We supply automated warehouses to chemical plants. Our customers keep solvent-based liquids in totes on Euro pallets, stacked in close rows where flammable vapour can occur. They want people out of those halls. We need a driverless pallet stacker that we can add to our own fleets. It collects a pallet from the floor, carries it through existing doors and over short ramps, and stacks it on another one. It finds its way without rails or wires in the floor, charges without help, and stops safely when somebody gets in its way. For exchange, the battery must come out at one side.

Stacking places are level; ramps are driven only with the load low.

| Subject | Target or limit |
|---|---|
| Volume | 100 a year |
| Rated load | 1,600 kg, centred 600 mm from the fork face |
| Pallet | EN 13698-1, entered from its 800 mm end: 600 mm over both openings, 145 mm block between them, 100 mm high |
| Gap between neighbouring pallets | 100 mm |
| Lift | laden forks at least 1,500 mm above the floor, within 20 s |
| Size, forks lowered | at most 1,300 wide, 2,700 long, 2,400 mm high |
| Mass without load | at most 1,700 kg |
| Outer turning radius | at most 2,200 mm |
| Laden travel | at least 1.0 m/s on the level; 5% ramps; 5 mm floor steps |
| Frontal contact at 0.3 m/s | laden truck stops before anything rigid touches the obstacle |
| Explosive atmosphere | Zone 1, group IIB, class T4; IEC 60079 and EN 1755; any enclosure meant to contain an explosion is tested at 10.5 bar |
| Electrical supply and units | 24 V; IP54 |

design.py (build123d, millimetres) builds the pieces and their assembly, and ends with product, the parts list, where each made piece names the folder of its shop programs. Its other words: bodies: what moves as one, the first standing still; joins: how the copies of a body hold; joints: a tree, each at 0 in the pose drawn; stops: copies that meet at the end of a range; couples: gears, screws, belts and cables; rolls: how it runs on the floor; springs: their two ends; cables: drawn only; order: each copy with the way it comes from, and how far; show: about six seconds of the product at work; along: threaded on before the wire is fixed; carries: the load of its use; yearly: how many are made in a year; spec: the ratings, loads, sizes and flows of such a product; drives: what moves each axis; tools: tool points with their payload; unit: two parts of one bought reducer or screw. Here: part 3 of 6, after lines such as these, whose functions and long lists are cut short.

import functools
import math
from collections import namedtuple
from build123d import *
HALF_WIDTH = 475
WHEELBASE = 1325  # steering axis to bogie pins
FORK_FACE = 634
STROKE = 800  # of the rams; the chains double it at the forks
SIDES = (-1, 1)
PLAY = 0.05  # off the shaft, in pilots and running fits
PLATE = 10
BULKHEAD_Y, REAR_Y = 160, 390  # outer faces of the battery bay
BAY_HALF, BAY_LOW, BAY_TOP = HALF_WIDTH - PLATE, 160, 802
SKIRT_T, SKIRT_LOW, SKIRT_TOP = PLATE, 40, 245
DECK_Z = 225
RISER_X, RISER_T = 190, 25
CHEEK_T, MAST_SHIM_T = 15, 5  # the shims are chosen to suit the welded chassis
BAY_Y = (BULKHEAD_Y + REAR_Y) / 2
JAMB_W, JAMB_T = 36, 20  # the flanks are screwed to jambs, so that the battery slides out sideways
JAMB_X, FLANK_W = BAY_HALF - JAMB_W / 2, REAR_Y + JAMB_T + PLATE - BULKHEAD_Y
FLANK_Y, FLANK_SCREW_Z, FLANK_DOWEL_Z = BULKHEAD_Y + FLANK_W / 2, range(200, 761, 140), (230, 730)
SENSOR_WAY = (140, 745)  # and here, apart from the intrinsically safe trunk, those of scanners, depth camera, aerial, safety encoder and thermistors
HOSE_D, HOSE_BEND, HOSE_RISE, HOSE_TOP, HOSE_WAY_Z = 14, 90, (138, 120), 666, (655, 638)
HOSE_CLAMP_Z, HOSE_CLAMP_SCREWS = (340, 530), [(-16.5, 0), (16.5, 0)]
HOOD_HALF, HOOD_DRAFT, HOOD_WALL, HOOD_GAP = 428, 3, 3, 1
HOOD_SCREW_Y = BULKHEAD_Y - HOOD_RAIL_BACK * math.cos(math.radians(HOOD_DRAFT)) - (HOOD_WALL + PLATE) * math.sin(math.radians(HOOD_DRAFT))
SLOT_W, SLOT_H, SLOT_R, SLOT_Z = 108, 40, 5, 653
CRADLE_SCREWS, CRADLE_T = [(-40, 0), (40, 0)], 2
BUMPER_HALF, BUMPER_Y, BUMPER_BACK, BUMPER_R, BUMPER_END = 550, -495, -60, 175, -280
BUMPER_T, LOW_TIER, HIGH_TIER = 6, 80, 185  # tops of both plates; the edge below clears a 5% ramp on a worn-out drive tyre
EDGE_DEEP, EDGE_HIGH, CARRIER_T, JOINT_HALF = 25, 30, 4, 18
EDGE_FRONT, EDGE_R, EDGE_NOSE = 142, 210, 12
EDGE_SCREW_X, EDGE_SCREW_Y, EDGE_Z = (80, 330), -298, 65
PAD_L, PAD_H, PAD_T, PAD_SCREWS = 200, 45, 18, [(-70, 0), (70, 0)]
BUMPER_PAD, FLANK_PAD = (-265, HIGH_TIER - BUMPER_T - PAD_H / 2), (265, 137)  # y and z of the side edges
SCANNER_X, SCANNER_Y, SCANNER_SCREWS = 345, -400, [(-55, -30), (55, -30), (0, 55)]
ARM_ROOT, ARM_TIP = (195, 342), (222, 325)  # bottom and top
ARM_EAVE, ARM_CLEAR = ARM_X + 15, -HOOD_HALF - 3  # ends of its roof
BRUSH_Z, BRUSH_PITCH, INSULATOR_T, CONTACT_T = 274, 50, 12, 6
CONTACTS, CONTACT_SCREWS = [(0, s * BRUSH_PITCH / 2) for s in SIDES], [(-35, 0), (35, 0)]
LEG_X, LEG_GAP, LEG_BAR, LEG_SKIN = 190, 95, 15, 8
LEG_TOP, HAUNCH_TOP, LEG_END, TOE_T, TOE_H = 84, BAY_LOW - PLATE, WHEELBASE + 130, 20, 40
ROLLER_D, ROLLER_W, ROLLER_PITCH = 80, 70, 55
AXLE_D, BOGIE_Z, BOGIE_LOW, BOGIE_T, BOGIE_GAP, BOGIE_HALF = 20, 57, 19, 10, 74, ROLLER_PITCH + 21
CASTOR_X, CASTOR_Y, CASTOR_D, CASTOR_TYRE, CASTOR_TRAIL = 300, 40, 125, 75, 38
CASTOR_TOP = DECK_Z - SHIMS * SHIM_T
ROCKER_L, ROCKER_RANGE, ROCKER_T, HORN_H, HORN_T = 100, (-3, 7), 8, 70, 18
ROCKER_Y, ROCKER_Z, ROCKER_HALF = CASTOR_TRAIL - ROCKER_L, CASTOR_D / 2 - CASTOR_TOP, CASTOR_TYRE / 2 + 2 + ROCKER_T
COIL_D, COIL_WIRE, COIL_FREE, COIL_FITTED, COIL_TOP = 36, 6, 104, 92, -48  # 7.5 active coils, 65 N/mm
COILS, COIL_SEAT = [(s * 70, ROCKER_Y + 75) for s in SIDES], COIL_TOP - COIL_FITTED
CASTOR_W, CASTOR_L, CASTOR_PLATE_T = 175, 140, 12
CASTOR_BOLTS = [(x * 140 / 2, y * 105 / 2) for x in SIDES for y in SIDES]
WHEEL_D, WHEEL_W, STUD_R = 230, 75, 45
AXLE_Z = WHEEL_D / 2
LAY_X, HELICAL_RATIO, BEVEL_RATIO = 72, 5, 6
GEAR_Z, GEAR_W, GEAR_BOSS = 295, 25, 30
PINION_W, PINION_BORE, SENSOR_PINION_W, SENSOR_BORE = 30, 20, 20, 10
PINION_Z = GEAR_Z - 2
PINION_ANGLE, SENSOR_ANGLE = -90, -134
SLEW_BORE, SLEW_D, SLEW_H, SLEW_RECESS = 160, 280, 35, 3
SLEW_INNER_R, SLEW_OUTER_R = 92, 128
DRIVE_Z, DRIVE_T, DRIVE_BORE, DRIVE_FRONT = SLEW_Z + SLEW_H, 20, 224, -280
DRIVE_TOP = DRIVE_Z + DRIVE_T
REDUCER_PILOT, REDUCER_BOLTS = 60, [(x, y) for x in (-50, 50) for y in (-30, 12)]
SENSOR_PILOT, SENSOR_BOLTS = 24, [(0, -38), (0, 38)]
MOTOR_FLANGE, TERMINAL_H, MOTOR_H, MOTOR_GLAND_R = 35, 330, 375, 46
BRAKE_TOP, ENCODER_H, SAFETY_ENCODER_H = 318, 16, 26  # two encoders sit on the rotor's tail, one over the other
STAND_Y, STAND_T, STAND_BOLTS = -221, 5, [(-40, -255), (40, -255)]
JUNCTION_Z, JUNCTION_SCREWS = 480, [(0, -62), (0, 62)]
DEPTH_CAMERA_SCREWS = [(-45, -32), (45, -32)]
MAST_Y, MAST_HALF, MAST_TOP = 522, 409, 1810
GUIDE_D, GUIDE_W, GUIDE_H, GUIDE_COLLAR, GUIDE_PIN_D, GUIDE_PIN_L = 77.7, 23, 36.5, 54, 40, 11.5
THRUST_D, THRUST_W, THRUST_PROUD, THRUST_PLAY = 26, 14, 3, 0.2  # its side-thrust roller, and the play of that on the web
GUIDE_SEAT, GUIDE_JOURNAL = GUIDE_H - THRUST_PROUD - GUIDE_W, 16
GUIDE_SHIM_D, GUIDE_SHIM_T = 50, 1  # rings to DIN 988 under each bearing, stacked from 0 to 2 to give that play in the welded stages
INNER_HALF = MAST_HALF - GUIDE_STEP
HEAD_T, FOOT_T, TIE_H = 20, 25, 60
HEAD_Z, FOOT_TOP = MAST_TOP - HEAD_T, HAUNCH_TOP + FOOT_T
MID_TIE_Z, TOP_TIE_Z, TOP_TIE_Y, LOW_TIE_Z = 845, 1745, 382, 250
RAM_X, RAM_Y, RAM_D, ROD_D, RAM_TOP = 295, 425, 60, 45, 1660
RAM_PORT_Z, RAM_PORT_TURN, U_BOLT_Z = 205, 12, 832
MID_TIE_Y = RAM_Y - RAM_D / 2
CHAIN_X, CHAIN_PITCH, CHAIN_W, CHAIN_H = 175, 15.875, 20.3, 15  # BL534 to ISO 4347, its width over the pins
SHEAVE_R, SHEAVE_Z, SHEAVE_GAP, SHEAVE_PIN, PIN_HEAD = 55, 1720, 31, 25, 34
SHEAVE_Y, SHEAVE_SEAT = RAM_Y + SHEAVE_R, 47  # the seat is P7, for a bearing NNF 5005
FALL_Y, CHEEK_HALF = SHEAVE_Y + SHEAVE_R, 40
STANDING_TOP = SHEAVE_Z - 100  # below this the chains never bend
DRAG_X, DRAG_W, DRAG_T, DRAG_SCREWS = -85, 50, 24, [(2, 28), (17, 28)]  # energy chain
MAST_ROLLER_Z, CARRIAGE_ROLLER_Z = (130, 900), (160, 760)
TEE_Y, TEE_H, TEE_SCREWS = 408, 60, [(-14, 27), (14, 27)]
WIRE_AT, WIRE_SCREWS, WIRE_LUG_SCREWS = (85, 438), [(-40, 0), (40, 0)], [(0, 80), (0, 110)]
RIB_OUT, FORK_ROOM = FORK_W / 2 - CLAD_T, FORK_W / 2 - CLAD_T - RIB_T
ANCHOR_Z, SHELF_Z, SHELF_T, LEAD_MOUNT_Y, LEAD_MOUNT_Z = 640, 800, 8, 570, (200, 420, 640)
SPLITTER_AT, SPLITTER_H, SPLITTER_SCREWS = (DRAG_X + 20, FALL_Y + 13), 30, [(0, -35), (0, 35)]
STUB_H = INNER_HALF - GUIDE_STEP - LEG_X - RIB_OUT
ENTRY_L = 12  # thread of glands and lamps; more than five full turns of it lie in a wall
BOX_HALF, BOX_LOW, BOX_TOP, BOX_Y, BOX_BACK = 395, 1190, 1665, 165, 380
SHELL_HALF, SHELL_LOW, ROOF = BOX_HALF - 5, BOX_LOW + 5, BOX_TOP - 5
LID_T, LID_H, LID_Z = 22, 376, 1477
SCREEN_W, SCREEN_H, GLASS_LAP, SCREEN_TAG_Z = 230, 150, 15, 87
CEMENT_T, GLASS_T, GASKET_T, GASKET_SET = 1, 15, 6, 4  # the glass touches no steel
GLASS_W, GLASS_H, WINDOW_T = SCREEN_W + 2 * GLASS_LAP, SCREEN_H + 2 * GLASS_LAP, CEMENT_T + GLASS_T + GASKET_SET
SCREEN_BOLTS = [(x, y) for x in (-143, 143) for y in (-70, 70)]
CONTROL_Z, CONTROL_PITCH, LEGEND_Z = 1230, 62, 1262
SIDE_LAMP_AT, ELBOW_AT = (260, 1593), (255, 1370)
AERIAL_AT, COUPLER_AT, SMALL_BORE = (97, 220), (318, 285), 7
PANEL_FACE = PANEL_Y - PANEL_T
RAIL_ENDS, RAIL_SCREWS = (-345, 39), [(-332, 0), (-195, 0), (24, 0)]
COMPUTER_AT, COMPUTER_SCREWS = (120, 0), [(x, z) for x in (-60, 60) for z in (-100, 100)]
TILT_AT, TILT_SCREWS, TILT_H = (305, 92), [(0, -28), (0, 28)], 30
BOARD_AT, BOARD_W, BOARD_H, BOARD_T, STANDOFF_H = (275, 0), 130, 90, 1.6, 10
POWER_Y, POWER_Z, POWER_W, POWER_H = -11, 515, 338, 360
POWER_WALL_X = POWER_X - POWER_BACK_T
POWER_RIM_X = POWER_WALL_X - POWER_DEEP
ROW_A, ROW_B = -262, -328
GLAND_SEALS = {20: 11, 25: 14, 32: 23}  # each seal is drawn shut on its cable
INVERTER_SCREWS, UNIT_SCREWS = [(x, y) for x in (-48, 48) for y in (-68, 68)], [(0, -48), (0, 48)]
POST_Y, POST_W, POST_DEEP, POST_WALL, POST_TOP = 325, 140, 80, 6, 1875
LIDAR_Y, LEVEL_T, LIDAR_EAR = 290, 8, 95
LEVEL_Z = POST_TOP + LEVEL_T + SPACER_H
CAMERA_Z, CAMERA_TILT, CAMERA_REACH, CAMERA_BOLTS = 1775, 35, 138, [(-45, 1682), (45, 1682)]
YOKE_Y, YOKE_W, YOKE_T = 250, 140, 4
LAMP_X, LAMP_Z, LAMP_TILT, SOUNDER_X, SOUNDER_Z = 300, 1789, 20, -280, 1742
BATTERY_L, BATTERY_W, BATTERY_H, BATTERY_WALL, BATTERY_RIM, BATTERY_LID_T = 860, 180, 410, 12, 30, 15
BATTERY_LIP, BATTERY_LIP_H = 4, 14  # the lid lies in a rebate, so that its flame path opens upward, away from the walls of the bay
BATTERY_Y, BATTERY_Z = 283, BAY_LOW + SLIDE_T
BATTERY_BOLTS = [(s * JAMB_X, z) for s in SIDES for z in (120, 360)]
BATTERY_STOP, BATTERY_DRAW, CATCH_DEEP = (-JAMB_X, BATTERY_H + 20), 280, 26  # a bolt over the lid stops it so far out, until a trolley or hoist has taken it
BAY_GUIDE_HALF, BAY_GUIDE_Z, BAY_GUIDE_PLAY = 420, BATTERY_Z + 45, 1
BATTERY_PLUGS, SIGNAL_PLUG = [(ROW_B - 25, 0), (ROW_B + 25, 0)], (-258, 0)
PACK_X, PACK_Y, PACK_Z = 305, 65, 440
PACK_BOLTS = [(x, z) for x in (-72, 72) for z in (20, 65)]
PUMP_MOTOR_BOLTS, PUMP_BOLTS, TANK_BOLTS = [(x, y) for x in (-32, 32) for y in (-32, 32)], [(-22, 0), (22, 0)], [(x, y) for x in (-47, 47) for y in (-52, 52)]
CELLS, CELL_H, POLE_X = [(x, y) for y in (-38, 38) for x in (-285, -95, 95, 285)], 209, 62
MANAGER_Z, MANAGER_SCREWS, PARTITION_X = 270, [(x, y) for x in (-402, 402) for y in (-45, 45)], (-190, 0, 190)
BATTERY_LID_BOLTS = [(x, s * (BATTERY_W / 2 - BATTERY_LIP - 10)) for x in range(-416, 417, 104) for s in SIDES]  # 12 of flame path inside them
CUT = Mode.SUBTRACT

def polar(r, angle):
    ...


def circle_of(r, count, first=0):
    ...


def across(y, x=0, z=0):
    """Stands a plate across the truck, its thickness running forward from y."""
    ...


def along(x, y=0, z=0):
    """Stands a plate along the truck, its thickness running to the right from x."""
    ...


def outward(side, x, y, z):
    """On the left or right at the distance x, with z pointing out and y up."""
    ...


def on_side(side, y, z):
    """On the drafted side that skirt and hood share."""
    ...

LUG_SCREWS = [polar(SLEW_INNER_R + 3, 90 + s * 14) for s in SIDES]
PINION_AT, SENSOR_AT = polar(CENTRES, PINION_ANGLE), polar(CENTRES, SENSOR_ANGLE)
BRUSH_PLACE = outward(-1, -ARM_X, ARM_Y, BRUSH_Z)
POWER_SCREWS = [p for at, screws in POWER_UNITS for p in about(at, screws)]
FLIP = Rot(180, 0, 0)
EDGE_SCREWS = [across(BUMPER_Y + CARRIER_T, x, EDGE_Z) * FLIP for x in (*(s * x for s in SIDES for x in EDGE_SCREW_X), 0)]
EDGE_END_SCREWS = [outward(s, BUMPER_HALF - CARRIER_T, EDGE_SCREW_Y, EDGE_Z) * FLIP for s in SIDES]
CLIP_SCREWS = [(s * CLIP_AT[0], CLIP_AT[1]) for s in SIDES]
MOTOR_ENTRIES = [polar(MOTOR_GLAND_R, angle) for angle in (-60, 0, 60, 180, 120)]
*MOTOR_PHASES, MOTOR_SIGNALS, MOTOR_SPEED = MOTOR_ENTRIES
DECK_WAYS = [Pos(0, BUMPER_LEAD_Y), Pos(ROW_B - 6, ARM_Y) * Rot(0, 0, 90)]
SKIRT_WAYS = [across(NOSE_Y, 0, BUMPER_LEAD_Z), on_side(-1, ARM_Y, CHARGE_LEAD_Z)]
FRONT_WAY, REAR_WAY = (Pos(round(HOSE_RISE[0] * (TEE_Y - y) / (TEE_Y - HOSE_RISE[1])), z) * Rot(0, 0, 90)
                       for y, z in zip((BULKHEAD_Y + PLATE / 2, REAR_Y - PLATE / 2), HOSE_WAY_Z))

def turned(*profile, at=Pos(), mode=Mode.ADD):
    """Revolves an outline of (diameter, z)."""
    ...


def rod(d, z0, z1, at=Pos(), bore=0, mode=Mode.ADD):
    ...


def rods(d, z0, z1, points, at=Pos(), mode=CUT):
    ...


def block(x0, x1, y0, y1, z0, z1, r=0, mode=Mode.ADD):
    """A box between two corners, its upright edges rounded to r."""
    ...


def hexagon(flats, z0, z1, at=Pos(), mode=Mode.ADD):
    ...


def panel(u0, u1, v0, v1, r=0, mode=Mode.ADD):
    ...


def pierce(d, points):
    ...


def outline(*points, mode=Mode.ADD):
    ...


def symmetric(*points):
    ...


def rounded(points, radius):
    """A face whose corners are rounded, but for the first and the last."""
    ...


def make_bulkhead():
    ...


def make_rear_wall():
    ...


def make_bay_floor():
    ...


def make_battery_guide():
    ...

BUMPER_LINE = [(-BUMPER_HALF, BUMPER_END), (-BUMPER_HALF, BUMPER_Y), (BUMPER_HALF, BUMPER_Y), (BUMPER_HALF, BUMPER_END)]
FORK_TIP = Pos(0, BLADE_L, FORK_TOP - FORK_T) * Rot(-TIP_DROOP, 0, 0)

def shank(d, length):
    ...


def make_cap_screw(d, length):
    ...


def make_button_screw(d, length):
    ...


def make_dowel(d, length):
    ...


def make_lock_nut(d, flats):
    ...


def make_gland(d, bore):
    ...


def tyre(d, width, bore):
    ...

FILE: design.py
def make_castor_plate():
    with BuildPart() as part:
        block(-CASTOR_W / 2, CASTOR_W / 2, -CASTOR_L / 2, CASTOR_L / 2, -CASTOR_PLATE_T, 0, 10)
        turned((0, -CASTOR_PLATE_T), (70, -CASTOR_PLATE_T), (70, -20), (80, -20), (80, -30), (0, -30))
        rods(14, -CASTOR_PLATE_T, 0, CASTOR_BOLTS)
    return part.part


CASTOR_AXLE, ROCKER_PIN = along(0, CASTOR_TRAIL, ROCKER_Z), along(0, ROCKER_Y, ROCKER_Z)


def horn_reach(angle):
    """How far the corner of the rocker's horn stands from its pin, along the truck, when it has turned so far."""
    run, rise = polar(1, abs(angle))
    return HORN_H * rise + HORN_T / 2 * run


def make_castor_fork():
    (coil_x, coil_y), seat, half = COILS[1], COIL_D / 2 + 2, ROCKER_HALF + 0.2 + ROCKER_T
    front, back = ROCKER_Y - horn_reach(ROCKER_RANGE[1]) - ROCKER_T, ROCKER_Y + horn_reach(ROCKER_RANGE[0]) + ROCKER_T
    with BuildPart() as part:
        rod(94, COIL_TOP, -14)  # the swivel race, on a crown with a wing over each spring
        block(-half, half, front, coil_y, COIL_TOP, COIL_TOP + 16)
        block(-coil_x - seat, coil_x + seat, coil_y - seat, coil_y + seat, COIL_TOP, COIL_TOP + 16, 12)
        turned((0, -14), (70.2, -14), (70.2, -19.9), (80.2, -19.9), (80.2, -30.1), (0, -30.1), mode=CUT)
        rods(COIL_D - 2 * COIL_WIRE - 2, COIL_TOP - 10, COIL_TOP, COILS, mode=Mode.ADD)
        with BuildSketch(along(-half), along(half - ROCKER_T)):
            outline((front, COIL_TOP), (front, ROCKER_Z - 20), (ROCKER_Y + 22, ROCKER_Z - 20), (coil_y - seat - 5, COIL_TOP))
        extrude(amount=ROCKER_T)
        for y in (front, back - ROCKER_T):  # the horn's two stops
            block(-half, half, y, y + ROCKER_T, ROCKER_Z + HORN_H - 25, COIL_TOP)
        rod(AXLE_D, -half - 2, half + 2, ROCKER_PIN)
    return part.part


def make_castor_rocker():
    (coil_x, coil_y), seat = COILS[1], COIL_D / 2 + 2
    with BuildPart() as part:
        with BuildSketch(along(-ROCKER_HALF), along(ROCKER_HALF - ROCKER_T)):
            with Locations((ROCKER_Y + ROCKER_L / 2, ROCKER_Z)):
                SlotCenterToCenter(ROCKER_L, 48)
        extrude(amount=ROCKER_T)
        rod(AXLE_D + 16, -ROCKER_HALF, ROCKER_HALF, ROCKER_PIN)
        block(-ROCKER_HALF, ROCKER_HALF, ROCKER_Y - HORN_T / 2, ROCKER_Y + HORN_T / 2, ROCKER_Z, ROCKER_Z + HORN_H)
        for side in SIDES:  # the springs' seats
            block(*sorted((side * ROCKER_HALF, side * (coil_x + seat))), coil_y - seat, coil_y + seat, COIL_SEAT - 12, COIL_SEAT)
        rods(COIL_D - 2 * COIL_WIRE - 2, COIL_SEAT, COIL_SEAT + 6, COILS, mode=Mode.ADD)
        rod(AXLE_D, -ROCKER_HALF - 2, ROCKER_HALF + 2, CASTOR_AXLE)
        rod(AXLE_D + 2 * PLAY, -ROCKER_HALF, ROCKER_HALF, ROCKER_PIN, mode=CUT)  # its bushes are left out
    return part.part


def make_castor_wheel():
    with BuildPart() as part:
        tyre(CASTOR_D, CASTOR_TYRE, 40)
        rod(42, -CASTOR_TYRE / 2 - 1.8, CASTOR_TYRE / 2 + 1.8, bore=20 + 2 * PLAY)
    return part.part


def make_drive_wheel():
    with BuildPart() as part:
        tyre(WHEEL_D, WHEEL_W, 170)
        rod(172, 0, 14, bore=60)
        rods(13, 0, 14, circle_of(STUD_R, 5))
    return part.part


def make_guide_roller():
    with BuildPart() as part:
        turned((54, 0), (GUIDE_D - 2, 0), (GUIDE_D, 1), (GUIDE_D, GUIDE_W - 3), (GUIDE_D - 6, GUIDE_W), (54, GUIDE_W),
               (54, GUIDE_W - 4), (63, GUIDE_W - 4), (63, 4), (54, 4))
    return part.part


def make_guide_hub():
    with BuildPart() as part:  # inner ring, row of rollers, and the cap with the side-thrust roller
        turned((GUIDE_PIN_D, 0), (52, 0), (52, 4.1), (62.9, 4.1), (62.9, GUIDE_W - 4.1), (52, GUIDE_W - 4.1), (52, GUIDE_W - 1),
               (0, GUIDE_W - 1), (0, GUIDE_JOURNAL), (GUIDE_PIN_D, GUIDE_JOURNAL))
        rod(THRUST_D, -THRUST_W / 2, THRUST_W / 2, along(0, 0, GUIDE_W + THRUST_PROUD - THRUST_D / 2))
    return part.part


def make_guide_pin(length):
    """The weld-on pin of a combined bearing, with its collar and the journal of the inner ring."""
    d, top = GUIDE_PIN_D - PLAY, GUIDE_SEAT + GUIDE_JOURNAL
    with BuildPart() as part:
        turned((0, -length), (d, -length), (d, 0), (GUIDE_COLLAR, 0), (GUIDE_COLLAR, GUIDE_SEAT - 1), (GUIDE_COLLAR - 2, GUIDE_SEAT),
               (GUIDE_PIN_D, GUIDE_SEAT), (GUIDE_PIN_D, top - 1), (GUIDE_PIN_D - 2, top), (0, top))
        rod(THRUST_D + 5, GUIDE_SEAT - 1, top, mode=CUT)  # room for the side-thrust roller
        if length == GUIDE_PIN_L:  # in a web, the plug weld fills this chamfer
            chamfer(part.edges().group_by(Axis.Z)[0], 2)
    return part.part


def make_sheave_bearing_outer():
    with BuildPart() as part:
        turned((36, -14.5), (SHEAVE_SEAT, -14.5), (SHEAVE_SEAT, 14.5), (36, 14.5), (36, 11), (41, 11), (41, -11), (36, -11))
    return part.part


def make_sheave_bearing_inner():
    with BuildPart() as part:
        turned((25, -15), (34, -15), (34, -10.9), (40.9, -10.9), (40.9, 10.9), (34, 10.9), (34, 15), (25, 15))
    return part.part


def make_slewing_inner():
    with BuildPart() as part:  # the row of balls is drawn as a ridge
        turned((SLEW_BORE, 0), (217.8, 0), (217.8, 12), (231.8, 19), (217.8, 26), (217.8, SLEW_H), (SLEW_BORE, SLEW_H))
        rods(11, 0, SLEW_H, circle_of(SLEW_INNER_R, 6, 30))
        rods(17.5, SLEW_H - 11, SLEW_H, circle_of(SLEW_INNER_R, 6, 30))
        rods(8, SLEW_H - 20, SLEW_H, circle_of(SLEW_INNER_R, 6))
    return part.part


def make_slewing_outer():
    low, top, d = SLEW_RECESS, SLEW_H + SLEW_RECESS, SLEW_D - 2 * PLAY
    with BuildPart() as part:
        turned((218, low), (d, low), (d, top - 1), (d - 2, top), (218, top), (218, 26), (232, 19), (218, 12))
        rods(10, low, top, circle_of(SLEW_OUTER_R, 8, 22.5))
    return part.part


# ---------------------------------------------------------------- traction gearbox and motor, steering servo

WHEEL_AXIS, LAY_AXIS = along(0, 0, AXLE_Z), Pos(LAY_X, 0)
WHEEL_BEARINGS, LAY_BEARINGS, MOTOR_BEARINGS = (42, 102), (192, 234), (20, 250)


def make_gearbox_case():
    with BuildPart() as part:
        rod(214, 240, GEAR_Z)
        rod(136, 240, 281, LAY_AXIS)
        turned((0, GEAR_Z), (SLEW_BORE - PLAY, GEAR_Z), (SLEW_BORE - PLAY, 339), (SLEW_BORE - 2, 340), (0, 340))
        block(45, 115, -50, 50, AXLE_Z, 241, 12)
        turned((0, 30), (85, 30), (85, 44), (160, 44), (160, 112), (120, 126), (0, 126), at=WHEEL_AXIS)
        turned((0, 249), (28, 249), (28, 290), (32.1, 290), (32.1, 340), (0, 340), mode=CUT)
        turned((0, 170), (27, 170), (27, 192), (42, 192), (42, 207), (34, 207), (34, 234), (42, 234), (42, 249), (124, 249), (124, 273), (0, 273),
               at=LAY_AXIS, mode=CUT)
        turned((0, 30), (52, 30), (52, 42), (62, 42), (62, 60), (146, 60), (146, 102), (62, 102), (62, 121), (0, 121), at=WHEEL_AXIS, mode=CUT)
        rods(10, GEAR_Z - 19, GEAR_Z, circle_of(SLEW_INNER_R, 6, 30))
    return part.part


def make_input_pinion():
    with BuildPart() as part:  # gears of the bought gearbox stand at their pitch circles
        turned((0, 252), (23.8, 252), (23.8, 290.1), (32, 290.1), (32, 340), (0, 340))
        hexagon(17, 305, 340, mode=CUT)
    return part.part


def make_lay_shaft():
    with BuildPart() as part:
        turned((0, 160), (16, 160), (22, 186), (24.95, 189), (24.95, 249.1), (32, 249.1), (32, 252), (119.8, 252), (119.8, 271), (0, 271))
    return part.part


def make_wheel_shaft():
    with BuildPart() as part:  # pilot, hub flange, shaft and crown wheel
        turned((0, 2), (58, 2), (60 - PLAY, 3), (60 - PLAY, 14), (120, 14), (120, 28), (34.95, 28), (34.95, 84), (88, 84), (90, 80.3), (142, 83.3),
               (142, 98), (46, 98), (46, 101.9), (34.95, 101.9), (34.95, 120), (0, 120))
        rods(12, -16, 14, circle_of(STUD_R, 5), mode=Mode.ADD)
    return part.part


def make_motor_housing():
    with BuildPart() as part:
        ribs = [p for z in range(60, 240, 20) for p in ((160, z), (152, z + 2), (152, z + 10), (160, z + 12))]
        turned((25.3, -15), (SLEW_BORE - 2, -15), (SLEW_BORE - PLAY, -14), (SLEW_BORE - PLAY, 0), (210, 0), (210, MOTOR_FLANGE), (160, MOTOR_FLANGE),
               *ribs, (160, 270), (25.3, 270), (25.3, 265), (52, 265), (52, 250), (140, 250), (140, 35), (52, 35), (52, 20), (25.3, 20))
        rods(9, 0, MOTOR_FLANGE, circle_of(SLEW_INNER_R, 6))
        rods(8, MOTOR_FLANGE - 15, MOTOR_FLANGE, LUG_SCREWS)
    return part.part


def make_motor_stator():
    with BuildPart() as part:
        turned((88, 50), (128, 50), (128, 75), (140, 75), (140, 215), (128, 215), (128, 240), (88, 240), (88, 215), (80, 215), (80, 75), (88, 75))
    return part.part


def make_motor_rotor():
    tail = BRAKE_TOP + ENCODER_H + SAFETY_ENCODER_H - 4
    with BuildPart() as part:
        turned((0, -20), (24.95, -20), (24.95, 35.1), (31, 35.1), (31, 75), (79, 75), (79, 215), (31, 215), (31, 249.9), (24.95, 249.9),
               (24.95, 270.2), (20, 270.2), (20, tail), (0, tail))
        block(9, 10, -5, 5, BRAKE_TOP + ENCODER_H, tail, mode=CUT)  # a flat drives the safety encoder, so that it can't slip
        hexagon(17, -53, -20)
    return part.part


def make_motor_brake():
    with BuildPart() as part:  # coil body and armature on three sleeves
        rod(128, 279.4, BRAKE_TOP, bore=36)
        rods(10, 270, 280, circle_of(57, 3), mode=Mode.ADD)
    return part.part


def make_motor_terminals():
    with BuildPart() as part:  # round the encoder: a post under the gland of each phase, a strip for brake, encoder and thermistor, and the safety encoder's plug
        rod(124, BRAKE_TOP, 322, bore=62)
        rods(10, 322, TERMINAL_H, [*MOTOR_PHASES, MOTOR_SPEED], mode=Mode.ADD)
        block(-MOTOR_GLAND_R - 6, 6 - MOTOR_GLAND_R, -24, 24, 322, TERMINAL_H)
    return part.part


def make_motor_cap():
    with BuildPart() as part:
        turned((144, 270), (160, 270), (160, MOTOR_H - 6), (148, MOTOR_H), (0, MOTOR_H), (0, MOTOR_H - 12), (144, MOTOR_H - 12))
        rods(20, MOTOR_H - 12, MOTOR_H, MOTOR_ENTRIES)
    return part.part


def make_steering_reducer():
    with BuildPart() as part:
        block(-60, 60, -42, 27, 0, 12, 8)
        turned((0, -10), (REDUCER_PILOT - 2, -10), (REDUCER_PILOT - PLAY, -9), (REDUCER_PILOT - PLAY, 0), (80, 0), (80, 95), (0, 95))
        block(-40, 40, -40, 40, 95, 110, 8)
        turned((0, -10), (25.1, -10), (25.1, 20), (60.2, 20), (60.2, 60), (0, 60), mode=CUT)
        rods(9, 0, 12, REDUCER_BOLTS)
    return part.part


def make_steering_shaft():
    end = PINION_Z - DRIVE_TOP + 1
    with BuildPart() as part:  # the planet carrier, and the output with its key
        turned((0, end), (PINION_BORE - 1, end), (PINION_BORE - 0.02, end + 0.5), (PINION_BORE - 0.02, end + PINION_W - 1), (25, end + PINION_W - 1),
               (25, 20.1), (60, 20.1), (60, 59.9), (0, 59.9))
        block(6, 12.5, -2.98, 2.98, end + 2, end + 27)
        rod(6, end, end + 18, mode=CUT)
    return part.part


def make_steering_motor():
    with BuildPart() as part:
        block(-40, 40, -40, 40, 110, 250, 12)
        turned((0, 250), (76, 250), (76, 296), (68, 300), (0, 300))  # absolute encoder and terminals
        rod(20, 286, 300, mode=CUT)
    return part.part


def make_angle_encoder():
    with BuildPart() as part:
        block(-14, 14, -46, 46, 0, 6, 8)
        turned((0, -8), (SENSOR_PILOT - 1, -8), (SENSOR_PILOT - PLAY, -7.5), (SENSOR_PILOT - PLAY, 0), (58, 0), (58, 56), (52, 60), (0, 60))
        turned((0, -8), (14.1, -8), (14.1, 10), (40.2, 10), (40.2, 16), (0, 16), mode=CUT)
        rods(5.5, 0, 6, SENSOR_BOLTS)
    return part.part


def make_encoder_shaft():
    end = GEAR_Z + 3 - DRIVE_TOP
    with BuildPart() as part:
        turned((0, end), (SENSOR_BORE - 0.02, end), (SENSOR_BORE - 0.02, end + SENSOR_PINION_W - 1), (14, end + SENSOR_PINION_W - 1),
               (14, 10.1), (40, 10.1), (40, 15.9), (0, 15.9))
        block(3, 6.2, -1.48, 1.48, end + 2, end + 16)
        rod(4, end, end + 13, mode=CUT)
    return part.part


# ---------------------------------------------------------------- hydraulics and chains

PISTON_Z = RAM_TOP - 70 - STROKE
VALVE_SEAT, PRESSURE_PORT = outward(-1, 55, 0, 42), outward(-1, 55, HOSE_RISE[1] - PACK_Y, 42)
THERMISTOR_ENTRY = outward(-1, 40, -108, 225)


def make_ram_barrel():
    with BuildPart() as part:  # foot stud, tube, stop tube, and the gland with wiper, seal and guide rings
        turned((0, HAUNCH_TOP - 20), (16, HAUNCH_TOP - 20), (16, FOOT_TOP), (RAM_D, FOOT_TOP), (RAM_D, RAM_TOP), (ROD_D + 0.1, RAM_TOP),
               (ROD_D + 0.1, RAM_TOP - 40), (50, RAM_TOP - 40), (50, PISTON_Z), (42, PISTON_Z), (42, FOOT_TOP + 20), (0, FOOT_TOP + 20))
        hexagon(22, 26, 48, along(0, 0, RAM_PORT_Z))  # burst valve in the G3/8 port
        rod(9, 15, 48, along(0, 0, RAM_PORT_Z), mode=CUT)
    return part.part


def make_ram_rod():
    with BuildPart() as part:
        turned((0, PISTON_Z), (49.9, PISTON_Z), (49.9, PISTON_Z + 30), (ROD_D, PISTON_Z + 30), (ROD_D, HEAD_Z), (16, HEAD_Z), (16, HEAD_Z - 28), (0, HEAD_Z - 28))
    return part.part


def make_hose_tee():
    with BuildPart() as part:
        block(-22, 22, -13, 13, 0, 45, 3)
        block(-22, 22, 10, 36, 0, 6)
        hexagon(20, -36, 36, along(0, 0, RAM_PORT_Z - FOOT_TOP))
        hexagon(19, 45, TEE_H)
        rod(9, -36, 36, along(0, 0, RAM_PORT_Z - FOOT_TOP), mode=CUT)
        rod(8, RAM_PORT_Z - FOOT_TOP, TEE_H, mode=CUT)
        rods(5.5, 0, 6, TEE_SCREWS)
    return part.part


def make_hose_clamp():
    high = TEE_Y - REAR_Y
    with BuildPart() as part:  # one half; two grip the hose between them
        block(-25, 25, -15, 15, 0, high, 3)
        rod(HOSE_D, -15, 15, across(0, 0, high), mode=CUT)
        rods(6.6, 0, high, HOSE_CLAMP_SCREWS)
    return part.part


def make_pack_manifold():
    back = BULKHEAD_Y - PACK_Y
    with BuildPart() as part:
        block(-55, 55, -60, back - 5, 0, 85)
        block(-88, 88, back - PLATE, back, 2, 83)
        hexagon(22, 0, 18, PRESSURE_PORT)  # G3/8 pressure port
        for y in (-25, 25):  # relief and check valves
            hexagon(24, 0, 8, along(55, y, 42))
        rod(9, -30, 18, PRESSURE_PORT, mode=CUT)
        rods(11, 0, PLATE, PACK_BOLTS, across(back))
        rods(8, 67, 85, PUMP_MOTOR_BOLTS)
        rods(8, 0, 18, PUMP_BOLTS)
        rods(6, 0, 14, TANK_BOLTS)
        rod(20, -22, 0, VALVE_SEAT, mode=CUT)
    return part.part


def make_pack_motor():
    with BuildPart() as part:
        ribs = [p for z in range(115, 300, 20) for p in ((160, z), (150, z + 2), (150, z + 10), (160, z + 12))]
        turned((0, 85), (110, 85), (160, 100), *ribs, (160, 335), (130, 350), (0, 350))
        block(-40, 40, -135, -70, 190, 270, 8)  # terminal box
        rod(32, 256, 270, Pos(0, -108), mode=CUT)
        rod(20, -14, 0, THERMISTOR_ENTRY, mode=CUT)
        rods(8, 70, 85, PUMP_MOTOR_BOLTS, mode=Mode.ADD)
    return part.part


def make_pack_pump():
    with BuildPart() as part:
        block(-35, 35, -42, 42, -85, 0, 15)
        turned((0, -170), (60, -170), (60, -140), (18, -140), (18, -85), (0, -85))  # suction pipe and strainer
        rods(8, 0, 15, PUMP_BOLTS, mode=Mode.ADD)
    return part.part


def make_pack_tank():
    with BuildPart() as part:
        block(-85, 85, -195, 85, -185, 0, 25)
        block(-82, 82, -192, 82, -182, -3, 22, CUT)
        block(-40, 40, -47, 47, -3, 0, 15, CUT)
        rod(40, 0, 14, Pos(-38, -150))  # filler and breather
        rods(6, 0, 11, TANK_BOLTS, mode=Mode.ADD)
    return part.part


def make_lowering_valve():
    with BuildPart() as part:  # the knob lowers the forks by hand
        turned(*shank(20, 18), (20, 0), (0, 0))
        hexagon(24, 0, 24)
        turned((0, 24), (30, 24), (46, 30), (46, 80), (16, 80), (16, 92), (0, 92))
    return part.part


ANCHOR_EYE = 80


def anchor():
    """An M16 chain anchor, its thread through a plate whose top is at z = 0."""
    turned(*shank(16, FOOT_T + 25), (16, 40), (0, 40))
    block(-13, 13, -9, 9, 40, ANCHOR_EYE + 10, 2)
    rod(6, -15, 15, along(0, 0, ANCHOR_EYE))


def make_chain_anchor():
    with BuildPart() as part:
        anchor()
    return part.part


def make_leaf_chain():
    # The standing run, with its anchor; the run over the sheave is among the cables
    top = STANDING_TOP - FOOT_TOP
    pins = [top - k * CHAIN_PITCH for k in range(int((top - ANCHOR_EYE) / CHAIN_PITCH) + 1)]
    edge = [(CHAIN_H / 2 - waist, z - drop) for z in pins for waist, drop in ((0, 0), (2, CHAIN_PITCH / 2))]
    with BuildPart() as part:
        anchor()
        with BuildSketch(Plane.YZ):
            symmetric(*reversed(edge))
        extrude(amount=CHAIN_W / 2, both=True)
    return part.part

def make_energy_chain():
    """The standing run, with its end bracket."""
    high, half = STANDING_TOP - MID_TIE_Z, DRAG_W / 2
    with BuildPart() as part:
        block(-half, half, -DRAG_T / 2, DRAG_T / 2, -15, high)
        block(-half, half, MID_TIE_Y - RAM_Y, 0, -15, 15)
        block(6 - half, half - 6, 3 - DRAG_T / 2, DRAG_T / 2 - 3, -15, high, mode=CUT)
        with BuildSketch(Plane.XZ):
            with Locations(*((0, z) for z in range(50, high - 20, 46))):
                Rectangle(DRAG_W - 16, 28)
        extrude(amount=DRAG_T, both=True, mode=CUT)
        rods(6, -18, 0, [(-15, 0), (15, 0)], across(MID_TIE_Y - RAM_Y))
    return part.part


def make_chain_bracket():
    with BuildPart() as part:
        block(-DRAG_W / 2, DRAG_W / 2, -DRAG_T / 2, DRAG_T / 2, 0, 30)
        block(-DRAG_W / 2, DRAG_W / 2, 0, 40, 0, 4)
        block(-19, 19, -9, 9, 0, 30, mode=CUT)
        rods(5.5, 0, 4, DRAG_SCREWS)
    return part.part


def make_height_encoder():
    with BuildPart() as part:
        block(-48, 48, -17, 17, 0, 6, 4)
        block(-30, 30, -17, 17, 6, 70, 4)
        rod(12, 70, 85)
        rods(5.5, 0, 6, WIRE_SCREWS)
    return part.part


# ---------------------------------------------------------------- battery and electrical units

def make_battery_case():
    x, y, wall, rim, top = BATTERY_L / 2, BATTERY_W / 2, BATTERY_WALL, BATTERY_RIM, BATTERY_H - BATTERY_LID_T
    back = REAR_Y - PLATE - BATTERY_Y
    with BuildPart() as part:
        block(-x, x, -y, y, 0, top + BATTERY_LIP_H, 10)
        block(BATTERY_LIP - x, x - BATTERY_LIP, BATTERY_LIP - y, y - BATTERY_LIP, top, BATTERY_H, 10 - BATTERY_LIP, mode=CUT)
        for u, z in BATTERY_BOLTS:  # lugs
            block(u - math.copysign(4, u) - 16, u - math.copysign(4, u) + 16, back - 30, back, z - 20, z + 20)
        with BuildSketch(across(0, 0, top - 60)):  # an eye at each end, to pull and to lift it
            RectangleRounded(BATTERY_L + 64, 70, 20)
            pierce(20, [(side * (x + 12), 0) for side in SIDES])
        extrude(amount=wall / 2, both=True)
        block(wall - x, x - wall, wall - y, y - wall, wall, top - 20, mode=CUT)
        block(rim - x, x - rim, rim - y, y - rim, wall, top, mode=CUT)
        for u in PARTITION_X:  # partitions and stays tie the long walls
            for z0, z1 in ((wall, CELL_H), (MANAGER_Z + 45, top - 20)):
                block(u - 4, u + 4, wall - y, y - wall, z0, z1)
        rods(10, 0, 20, BATTERY_BOLTS, across(back))
        for u in (wall - x, x - wall - 24):  # ledges
            block(u, u + 24, wall - y, y - wall, MANAGER_Z - 12, MANAGER_Z)
        rods(6, MANAGER_Z - 12, MANAGER_Z, MANAGER_SCREWS)
        rods(8, top - 14, top, BATTERY_LID_BOLTS)
    return part.part


def make_battery_lid():
    x, y, catch = BATTERY_L / 2, BATTERY_W / 2, BATTERY_STOP[0] + 6 + BATTERY_DRAW
    inset = BATTERY_LIP + PLAY
    with BuildPart() as part:
        block(inset - x, x - inset, inset - y, y - inset, -BATTERY_LID_T, 0, 10 - inset)
        block(catch, catch + 30, y - CATCH_DEEP, y, 0, BATTERY_STOP[1] - BATTERY_H + 15)  # the stop bolt overlaps it by 22 at the least
        rods(13, 0, 8, BATTERY_LID_BOLTS, mode=Mode.ADD)
        rods(8, -BATTERY_LID_T - 10, 0, BATTERY_LID_BOLTS, mode=Mode.ADD)
        rods(25, -BATTERY_LID_T, 0, BATTERY_PLUGS)
        rods(20, -BATTERY_LID_T, 0, [SIGNAL_PLUG])
    return part.part


def make_battery_cell():
    with BuildPart() as part:
        block(-87, 87, -36, 36, 0, CELL_H - 5, 4)
        rods(16, CELL_H - 5, CELL_H, [(-POLE_X, 0), (POLE_X, 0)], mode=Mode.ADD)
    return part.part


def make_cell_link():
    with BuildPart() as part:
        block(-50, 50, -15, 15, 0, 3, 6)
    return part.part


def make_battery_manager():
    with BuildPart() as part:  # a shelf with the management board, and the pack's own contactor and fuse
        block(-412, 412, -58, 58, 0, 4)
        block(-100, 120, -55, 55, 4, 28, 4)
        block(ROW_B - 45, ROW_B + 45, -50, 50, 4, 80, 8)
        block(ROW_B + 44, ROW_B + 85, -45, 45, 4, 40, 4)
        rods(10, 4, 10, MANAGER_SCREWS, mode=Mode.ADD)
        rods(6, -10, 0, MANAGER_SCREWS, mode=Mode.ADD)
    return part.part


def flanged_unit(width, length, high, screws, d, posts=()):
    """A housing on a foot 5 thick that stands out at both ends, with its terminal posts."""
    with BuildPart() as part:
        block(-width / 2, width / 2, -length / 2, length / 2, 0, 5, 4)
        block(-width / 2, width / 2, 15 - length / 2, length / 2 - 15, 5, high, 6)
        if posts:
            rods(12, high, high + 8, posts, mode=Mode.ADD)
        rods(d + 0.5, 0, 5, screws)
    return part.part


def make_inverter():
    return flanged_unit(118, 150, 62, INVERTER_SCREWS, 5, [(-30, 40), (0, 40), (30, 40), (-20, -40), (20, -40)])


def make_servo_drive():
    return flanged_unit(45, 110, 76, UNIT_SCREWS, 5, [(-12, 0), (12, 0)])  # it stands on its narrow side


def make_precharger():
    return flanged_unit(28, 110, 42, UNIT_SCREWS, 5, [(0, -22), (0, 22)])


def make_contactor():
    return flanged_unit(46, 110, 42, UNIT_SCREWS, 5, [(0, -22), (0, 22)])


def make_charging_contactor():
    return flanged_unit(46, 110, 42, UNIT_SCREWS, 5, [(u, v) for u in (-14, 14) for v in (-22, 22)])


def make_main_fuse():
    return flanged_unit(36, 110, 32, UNIT_SCREWS, 5, [(0, -22), (0, 22)])


def make_branch_fuses():
    return flanged_unit(32, 110, 32, UNIT_SCREWS, 5, [(u, v) for u in (-8, 8) for v in (-22, 22)])


def make_computer():
    with BuildPart() as part:
        add(flanged_unit(160, 215, 62, COMPUTER_SCREWS, 4))
        with BuildSketch(Plane.XY.offset(50)):  # cooling fins
            with GridLocations(14, 0, 10, 1):
                Rectangle(8, 200)
        extrude(amount=12, mode=CUT)
    return part.part


def make_tilt_sensor():
    return flanged_unit(50, 70, TILT_H, TILT_SCREWS, 4)


def make_junction_box():
    return flanged_unit(120, 140, 78, JUNCTION_SCREWS, 5)


def make_sensor_splitter():
    return flanged_unit(50, 86, SPLITTER_H, SPLITTER_SCREWS, 5)


def make_equipment_rail():
    with BuildPart() as part:  # top hat 35 x 7.5 to EN 60715
        with BuildSketch(along(RAIL_ENDS[0])):
            symmetric((13.5, 0), (13.5, 6.5), (17.5, 6.5), (17.5, 7.5), (12.5, 7.5), (12.5, 1))
        extrude(amount=RAIL_ENDS[1] - RAIL_ENDS[0])
        rods(4.5, 0, 1, RAIL_SCREWS)
    return part.part


def make_rail_module(width):
    with BuildPart() as part:
        with BuildSketch(Plane.YZ):  # terminals on both shoulders; two barbed arms snap over the rail
            arm = [(16, 7.5), (16, 26), (17.5, 26), (17.5, 6.5), (16.9, 6.5), (18.3, 3), (19.5, 3), (19.5, 26), (21, 26), (21, 3)]
            symmetric(*arm, (52, 3), (52, 70), (32, 70), (32, 100))
        extrude(amount=width / 2, both=True)
    return part.part


def make_standoff():
    with BuildPart() as part:
        hexagon(5.5, 0, STANDOFF_H)
        turned(*shank(3, 6), (3, 0), (0, 0))
        rod(3, STANDOFF_H - 7, STANDOFF_H, mode=CUT)
    return part.part


def make_window_glass():
    with BuildPart() as part:
        with BuildSketch():
            RectangleRounded(GLASS_W, GLASS_H, 5)
        extrude(amount=GLASS_T)
    return part.part


def make_window_cement():
    with BuildPart() as part:  # under the glass and round its edge
        with BuildSketch():
            RectangleRounded(GLASS_W + 2 * CEMENT_T, GLASS_H + 2 * CEMENT_T, 5 + CEMENT_T)
            RectangleRounded(SCREEN_W, SCREEN_H, 5, mode=CUT)
        extrude(amount=CEMENT_T + GLASS_T)
        add(Pos(0, 0, CEMENT_T) * make_window_glass(), mode=CUT)
    return part.part


def make_display():
    with BuildPart() as part:
        block(-153, 153, -98, 98, 0, 2, 6)
        block(-130, 130, -90, 90, 2, 36, 6)
        rods(5.5, 0, 2, SCREEN_BOLTS)
    return part.part


def make_operator(d, high, lever=False):
    with BuildPart() as part:  # an M22 flameproof bush, the contact cartridge behind it
        turned((0, -55), (19, -55), (19, -24), (22, -22), (22, 0), (28, 0), (28, 9), (20, 9), (20, 11), (d, 11), (d, high), (0, high))
        fillet(part.edges().group_by(Axis.Z)[-1], (high - 11) / 2)
        if lever:
            block(-4, 4, -14, 14, high - 2, high + 13, 2)
    return part.part


def make_side_lamp():
    with BuildPart() as part:
        turned(*shank(20, ENTRY_L), (20, 0), (74, 0), (74, 34), (66, 40), (0, 40))
    return part.part


def make_dome(d, high):
    with BuildPart() as part:
        rod(d, 0, high)
        fillet(part.edges().group_by(Axis.Z)[-1], 0.75 * high)
    return part.part


def make_aerial():
    with BuildPart() as part:
        turned(*shank(20, ENTRY_L), (20, 0), (50, 0), (50, 82), (0, 82))
        fillet(part.edges().group_by(Axis.Z)[-1], 6)
    return part.part


LIDAR_EARTH = Rot(0, 0, 45) * across(-78, 0, 56)
SCANNER_EARTHS = [Rot(0, 0, side * 55) * across(-91, 0, -8) for side in SIDES]


def earth_boss(place):
    rod(12, -12, 0, place)
    rod(6, -10, 0, place, mode=CUT)


def make_lidar_housing():
    with BuildPart() as part:
        turned((0, -6), (11, -6), (12 - PLAY, -5.5), (12 - PLAY, 0), (150, 0), (150, 80), (172, 80), (172, 98), (0, 98))
        block(-LIDAR_EAR - 10, LIDAR_EAR + 10, -10, 10, 0, 8, 9)
        block(-36, 36, -77, -60, 14, 68)
        rods(10, 98, 168, circle_of(72, 2, 20) + circle_of(72, 2, -20), mode=Mode.ADD)
        turned((0, 168), (164, 168), (164, 177), (158, 180), (0, 180))
        hexagon(20, 70, 88, across(0, 0, 45) * Rot(0, 125, 0))  # cable entry
        earth_boss(LIDAR_EARTH)
        rods(6.6, 0, 8, [(s * LIDAR_EAR, 0) for s in SIDES])
    return part.part


CAMERA_FACE = across(-CAMERA_REACH) * Rot(CAMERA_TILT, 0, 0)
CAMERA_ENTRY = CAMERA_FACE * outward(-1, 88, 0, -90)


def make_floor_camera():
    low = CAMERA_BOLTS[0][1] - CAMERA_Z
    with BuildPart() as part:
        turned((0, -108), (132, -108), (140, -104), (140, -22), (165, -22), (165, -3), (159, 0), (120, 0), (116, -6), (0, -6), at=CAMERA_FACE)
        add(CAMERA_FACE * Solid.make_box(72, 14, 56, Plane((-36, 58, -96))))
        block(-58, 58, -6, 0, low - 10, 60)
        block(-25, 25, -60, -3, -25, 50)
        hexagon(20, -22, 0, CAMERA_ENTRY)
        rods(6.6, 0, 6, [(x, low) for x, _ in CAMERA_BOLTS], across(0))
    return part.part


def trunnions():
    rod(30, -YOKE_W / 2, YOKE_W / 2, along(0))
    for side in SIDES:
        rod(8, -14, 0, outward(side, YOKE_W / 2, 0, 0), mode=CUT)
    hexagon(20, -62, -45)  # cable entry


def make_spot_lamp():
    with BuildPart() as part:
        turned((0, -48), (100, -48), (128, -30), (128, 32), (175, 45), (175, 68), (171, 70), (160, 70), (160, 62), (0, 62))
        trunnions()
    return part.part


def make_sounder():
    with BuildPart() as part:
        turned((0, -48), (116, -48), (128, -40), (128, 45), (148, 45), (148, 64), (112, 64), (106, 70), (0, 70))
        rods(10, 64, 69, circle_of(65, 6), mode=Mode.ADD)
        trunnions()
    return part.part


def make_scanner():
    with BuildPart() as part:  # it hangs from z = 0, its window lowest
        turned((0, 0), (180, 0), (180, -14), (92, -72), (92, -92), (0, -92))
        block(-36, 36, -88, -30, -70, -12, 3)
        for place in SCANNER_EARTHS:
            earth_boss(place)
        rods(6, -12, 0, SCANNER_SCREWS)
    return part.part


def make_safety_edge():
    inner, outer, front = JOINT_HALF + 1, BUMPER_HALF + EDGE_DEEP, BUMPER_Y - EDGE_FRONT
    with BuildPart() as part:
        extrude(rounded([(-outer, 0), (-outer, front), (outer, front), (outer, 0)], EDGE_R), EDGE_HIGH / 2, both=True)
        fillet(part.edges().filter_by(Plane.XY), EDGE_NOSE)
        with BuildSketch():  # one half, less the room of the carrier
            panel(inner, outer + 1, front - 1, BUMPER_END)
            add(rounded(BUMPER_LINE, BUMPER_R), mode=CUT)
        extrude(amount=EDGE_HIGH, both=True, mode=Mode.INTERSECT)
        for place in EDGE_SCREWS[2:4] + EDGE_END_SCREWS[1:]:
            rod(5, -CARRIER_T - 10, -CARRIER_T, Pos(0, 0, -EDGE_Z) * place, mode=CUT)
    return part.part


def make_edge_joint():
    with BuildPart() as part:
        block(-JOINT_HALF, JOINT_HALF, -18, 28, 0, EDGE_DEEP - 1, 6)
        rod(5, 0, 10, mode=CUT)
    return part.part


def make_edge_plug():
    with BuildPart() as part:
        hexagon(18, 0, 12)
        turned((0, 12), (16, 12), (16, 42), (10, 52), (0, 52))
    return part.part


def make_side_edge():
    with BuildPart() as part:
        block(-PAD_L / 2, PAD_L / 2, -PAD_H / 2, PAD_H / 2, 0, PAD_T)
        fillet(part.edges().group_by(Axis.Z)[-1], 7)
        rods(5.5, 0, 4, PAD_SCREWS)
        rods(11, 4, PAD_T, PAD_SCREWS)
    return part.part


def make_depth_camera():
    with BuildPart() as part:
        block(-60, 60, -40, 24, 0, 5, 4)
        block(-60, 60, -24, 24, 5, 78, 6)
        rods(28, 76, 78, [(-34, 0), (0, 0), (34, 0)])
        rods(5.5, 0, 5, DEPTH_CAMERA_SCREWS)
    return part.part


def make_hood_cap():
    with BuildPart() as part:  # the second radio aerial, a low dome
        turned(*shank(20, ENTRY_L), (20, 0), (100, 0), (100, 28), (0, 28))
        fillet(part.edges().group_by(Axis.Z)[-1], 22)
    return part.part


def make_pendant():
    with BuildPart() as part:
        block(-95, 105, -33, 33, 0, 36, 18)
        fillet(part.edges().group_by(Axis.Z)[-1], 8)
        rods(12, 0, 4, CRADLE_SCREWS)
        rods(16, 36, 39, [(x, 0) for x in range(-60, 61, 30)], mode=Mode.ADD)
    return part.part


# ---------------------------------------------------------------- assembly

COPIES = {}


def put(piece, shape, *places, use=None):
    """Places copies, and notes their names under the piece and under their use."""
    names = [f"{piece}-{len(COPIES.get(piece, ())) + k + 1}" for k in range(len(places))]
    COPIES[piece] = COPIES.get(piece, []) + names
    if use:
        COPIES[use] = names
    return [place * shape for place in places]


def screws(use, d, length, places):
    return put(f"Screw M{d}x{length}", make_cap_screw(d, length), *places, use=use)


def buttons(use, d, length, places):
    return put(f"Button screw M{d}x{length}", make_button_screw(d, length), *places, use=use)


def dowels(use, d, length, places):
    return put(f"Dowel {d}x{length}", make_dowel(d, length), *places, use=use)


def glands(use, d, places):
    return put(f"Gland M{d}", make_gland(d, GLAND_SEALS[d]), *places, use=use)


def small_glands(use, places):
    return put("Small gland M20", make_gland(20, SMALL_BORE), *places, use=use)


def switch_nuts(use, *places):
    return put("Lock nut M12", make_lock_nut(12, 17), *places, use=use)


def pair(x, t, y=0, z=0):
    """Two plates along the truck, left and right, their inner faces at x."""
    return [along(-x - t, y, z), along(x, y, z)]


def in_legs(places):
    return [Pos(side * LEG_X, 0) * place for side in SIDES for place in places]


def uprights(x):
    return [Pos(side * x, MAST_Y) * Rot(0, 0, side * 90) for side in SIDES]


OVER = Rot(0, 180, 0)
FLANKS = [outward(side, BAY_HALF, FLANK_Y, 0) for side in SIDES]
JAMBS = [across(y + JAMB_T / 2, side * JAMB_X) * turn * Pos(0, 0, -JAMB_T / 2) for side, turn in zip(SIDES, (OVER, Pos())) for y in (BULKHEAD_Y + PLATE, REAR_Y)]
WAYS = [*(Pos(0, 0, DECK_Z) * p for p in DECK_WAYS), *(p * Pos(0, 0, -SKIRT_T) for p in SKIRT_WAYS),
        across(BULKHEAD_Y + PLATE) * FRONT_WAY, across(REAR_Y) * REAR_WAY, across(BULKHEAD_Y + PLATE, *SENSOR_WAY)]
HOOD_RAILS = [on_side(side, HOOD_SCREW_Y, 0) * Pos(0, 0, -HOOD_WALL - PLATE / 2) * turn * Pos(0, 0, -PLATE / 2) for side, turn in zip(SIDES, (OVER, Pos()))]
RISER_MOUNTS = [outward(side, RISER_X - RISER_T / 2, -170, 285) * OVER for side in SIDES]
WALL_MOUNTS = [across(REAR_Y, x, z) * FLIP * Rot(0, 0, turn) for x, z, turn in ((50, 400, 0), (-60, 400, 0), (-190, 400, 0), (-225, 550, 90), (-225, 750, 90))]
CLAMP_BASES, CLAMP_CAPS = ([across(y, 0, z) * turn for z in HOSE_CLAMP_Z] for y, turn in ((REAR_Y, FLIP), (2 * TEE_Y - REAR_Y, Pos())))
PILLARS = [BRUSH_PLACE * Pos(*at, INSULATOR_T) * turn for at, turn in zip(CONTACTS, (OVER, FLIP))]
CASTORS = [Pos(side * CASTOR_X, CASTOR_Y, CASTOR_TOP) for side in SIDES]
BOGIE_PLATES = in_legs(pair(BOGIE_GAP / 2, BOGIE_T, WHEELBASE))
LOAD_ROLLERS = in_legs([along(0, WHEELBASE + side * ROLLER_PITCH, ROLLER_D / 2) for side in SIDES])
ARM_SLOPE = math.degrees(math.atan((ARM_ROOT[1] - ARM_TIP[1]) / (ARM_CLEAR - ARM_EAVE)))
MOTOR, REDUCER = Pos(0, 0, DRIVE_Z), Pos(*PINION_AT, DRIVE_TOP)
PINION = Pos(*PINION_AT) * Rot(0, 0, PINION_ANGLE + 180)
STAND = across(STAND_Y - STAND_T)
JUNCTION, DEPTH_CAMERA = STAND * Pos(0, JUNCTION_Z), STAND * Pos(0, SLOT_Z)
RAMS = [Pos(-RAM_X, RAM_Y) * Rot(0, 0, -RAM_PORT_TURN), Pos(RAM_X, RAM_Y) * Rot(0, 0, 180 + RAM_PORT_TURN)]
MAST_PINS = [outward(side, INNER_HALF, MAST_Y, z) for side in SIDES for z in MAST_ROLLER_Z]
CARRIAGE_STUBS = [outward(side, LEG_X + RIB_OUT, MAST_Y, z) for side in SIDES for z in CARRIAGE_ROLLER_Z]
CARRIAGE_PINS = [p * Pos(0, 0, STUB_H) for p in CARRIAGE_STUBS]
GUIDE_SHIMS = [p * Pos(0, 0, GUIDE_SEAT) for p in MAST_PINS + CARRIAGE_PINS]
GUIDES = [p * Pos(0, 0, GUIDE_SHIM_T) for p in GUIDE_SHIMS]
SHEAVES = [along(side * CHAIN_X, SHEAVE_Y, SHEAVE_Z) for side in SIDES]
SHEAVE_CHEEKS = [sheave * Pos(0, 0, z) for sheave in SHEAVES for z in (-SHEAVE_GAP / 2 - CHEEK_T, SHEAVE_GAP / 2)]
FOOT_ANCHORS = [Pos(side * CHAIN_X, RAM_Y, FOOT_TOP) for side in SIDES]
FALL_ANCHORS = [Pos(side * CHAIN_X, FALL_Y, ANCHOR_Z + FOOT_T) for side in SIDES]
UNDER_PLATE = Pos(0, 0, -FOOT_T) * FLIP
FORKS = in_legs([Pos(0, FORK_FACE)])
TIPS = [fork * FORK_TIP for fork in FORKS]
RIB_MOUNTS = [outward(side, LEG_X - RIB_OUT, LEAD_MOUNT_Y, z) * OVER * Rot(0, 0, 90) for side in SIDES for z in LEAD_MOUNT_Z]
CHAIN_END, SPLITTER = Pos(DRAG_X, FALL_Y, SHELF_Z + SHELF_T), Pos(*SPLITTER_AT, SHELF_Z) * OVER
PACK, BATTERY = Pos(PACK_X, PACK_Y, PACK_Z), Pos(0, BATTERY_Y, BATTERY_Z)
POLES = BATTERY * Pos(0, 0, BATTERY_WALL + CELL_H)
IN_SERIES = [(0, 1), (1, 2), (2, 3), (3, 7), (6, 7), (5, 6), (4, 5)]
CELL_LINKS = [POLES * (Pos((CELLS[a][0] + CELLS[b][0]) / 2, CELLS[a][1]) if b == a + 1 else Pos(CELLS[a][0] + POLE_X, 0) * Rot(0, 0, 90)) for a, b in IN_SERIES]
POWER_FRAME = outward(-1, -POWER_RIM_X, POWER_Y, POWER_Z)
LID, PANEL = across(BOX_Y, 0, LID_Z), across(PANEL_FACE, 0, LID_Z)
WINDOW, BOARD = LID * FLIP, PANEL * Pos(*BOARD_AT)
CONTROLS = [across(BOX_Y, CONTROL_PITCH * k, CONTROL_Z) for k in range(-2, 3)]
SIDE_LAMPS = [outward(side, SHELL_HALF, *SIDE_LAMP_AT) for side in SIDES]
LIDAR = Pos(0, LIDAR_Y, LEVEL_Z + LEVEL_T)
CAMERA = Pos(0, POST_Y - POST_DEEP / 2, CAMERA_Z)
YOKES = [Pos(x, YOKE_Y, ROOF) for x in (SOUNDER_X, LAMP_X)]
LAMP, SOUNDER = across(YOKE_Y, LAMP_X, LAMP_Z) * Rot(LAMP_TILT, 0, 0), across(YOKE_Y, SOUNDER_X, SOUNDER_Z)
SCANNERS = [Pos(side * SCANNER_X, SCANNER_Y, HIGH_TIER - BUMPER_T) for side in SIDES]
LEAD_CLIPS = [Pos(*at, HIGH_TIER - BUMPER_T) * FLIP for at in CLIP_SCREWS]
SIDE_EDGES = [outward(side, x, *at) for side in SIDES for x, at in ((BUMPER_HALF, BUMPER_PAD), (HALF_WIDTH, FLANK_PAD))]


def on_power_wall(points, z=0):
    return [outward(-1, z - POWER_WALL_X, *at) for at in points]


if __name__ == "__main__":
    assembly = Compound(children=[
        *put("Bulkhead", make_bulkhead(), across(BULKHEAD_Y + PLATE)),  # Bulkhead
        *put("Rear wall", make_rear_wall(), across(REAR_Y)),  # Rear wall
        *put("Bay floor", make_bay_floor(), Pos(0, BAY_Y, HAUNCH_TOP)),  # Bay floor
        *put("Battery guide", make_battery_guide(), Pos(0, BULKHEAD_Y + PLATE, BAY_GUIDE_Z - PLATE / 2)),  # Battery guide
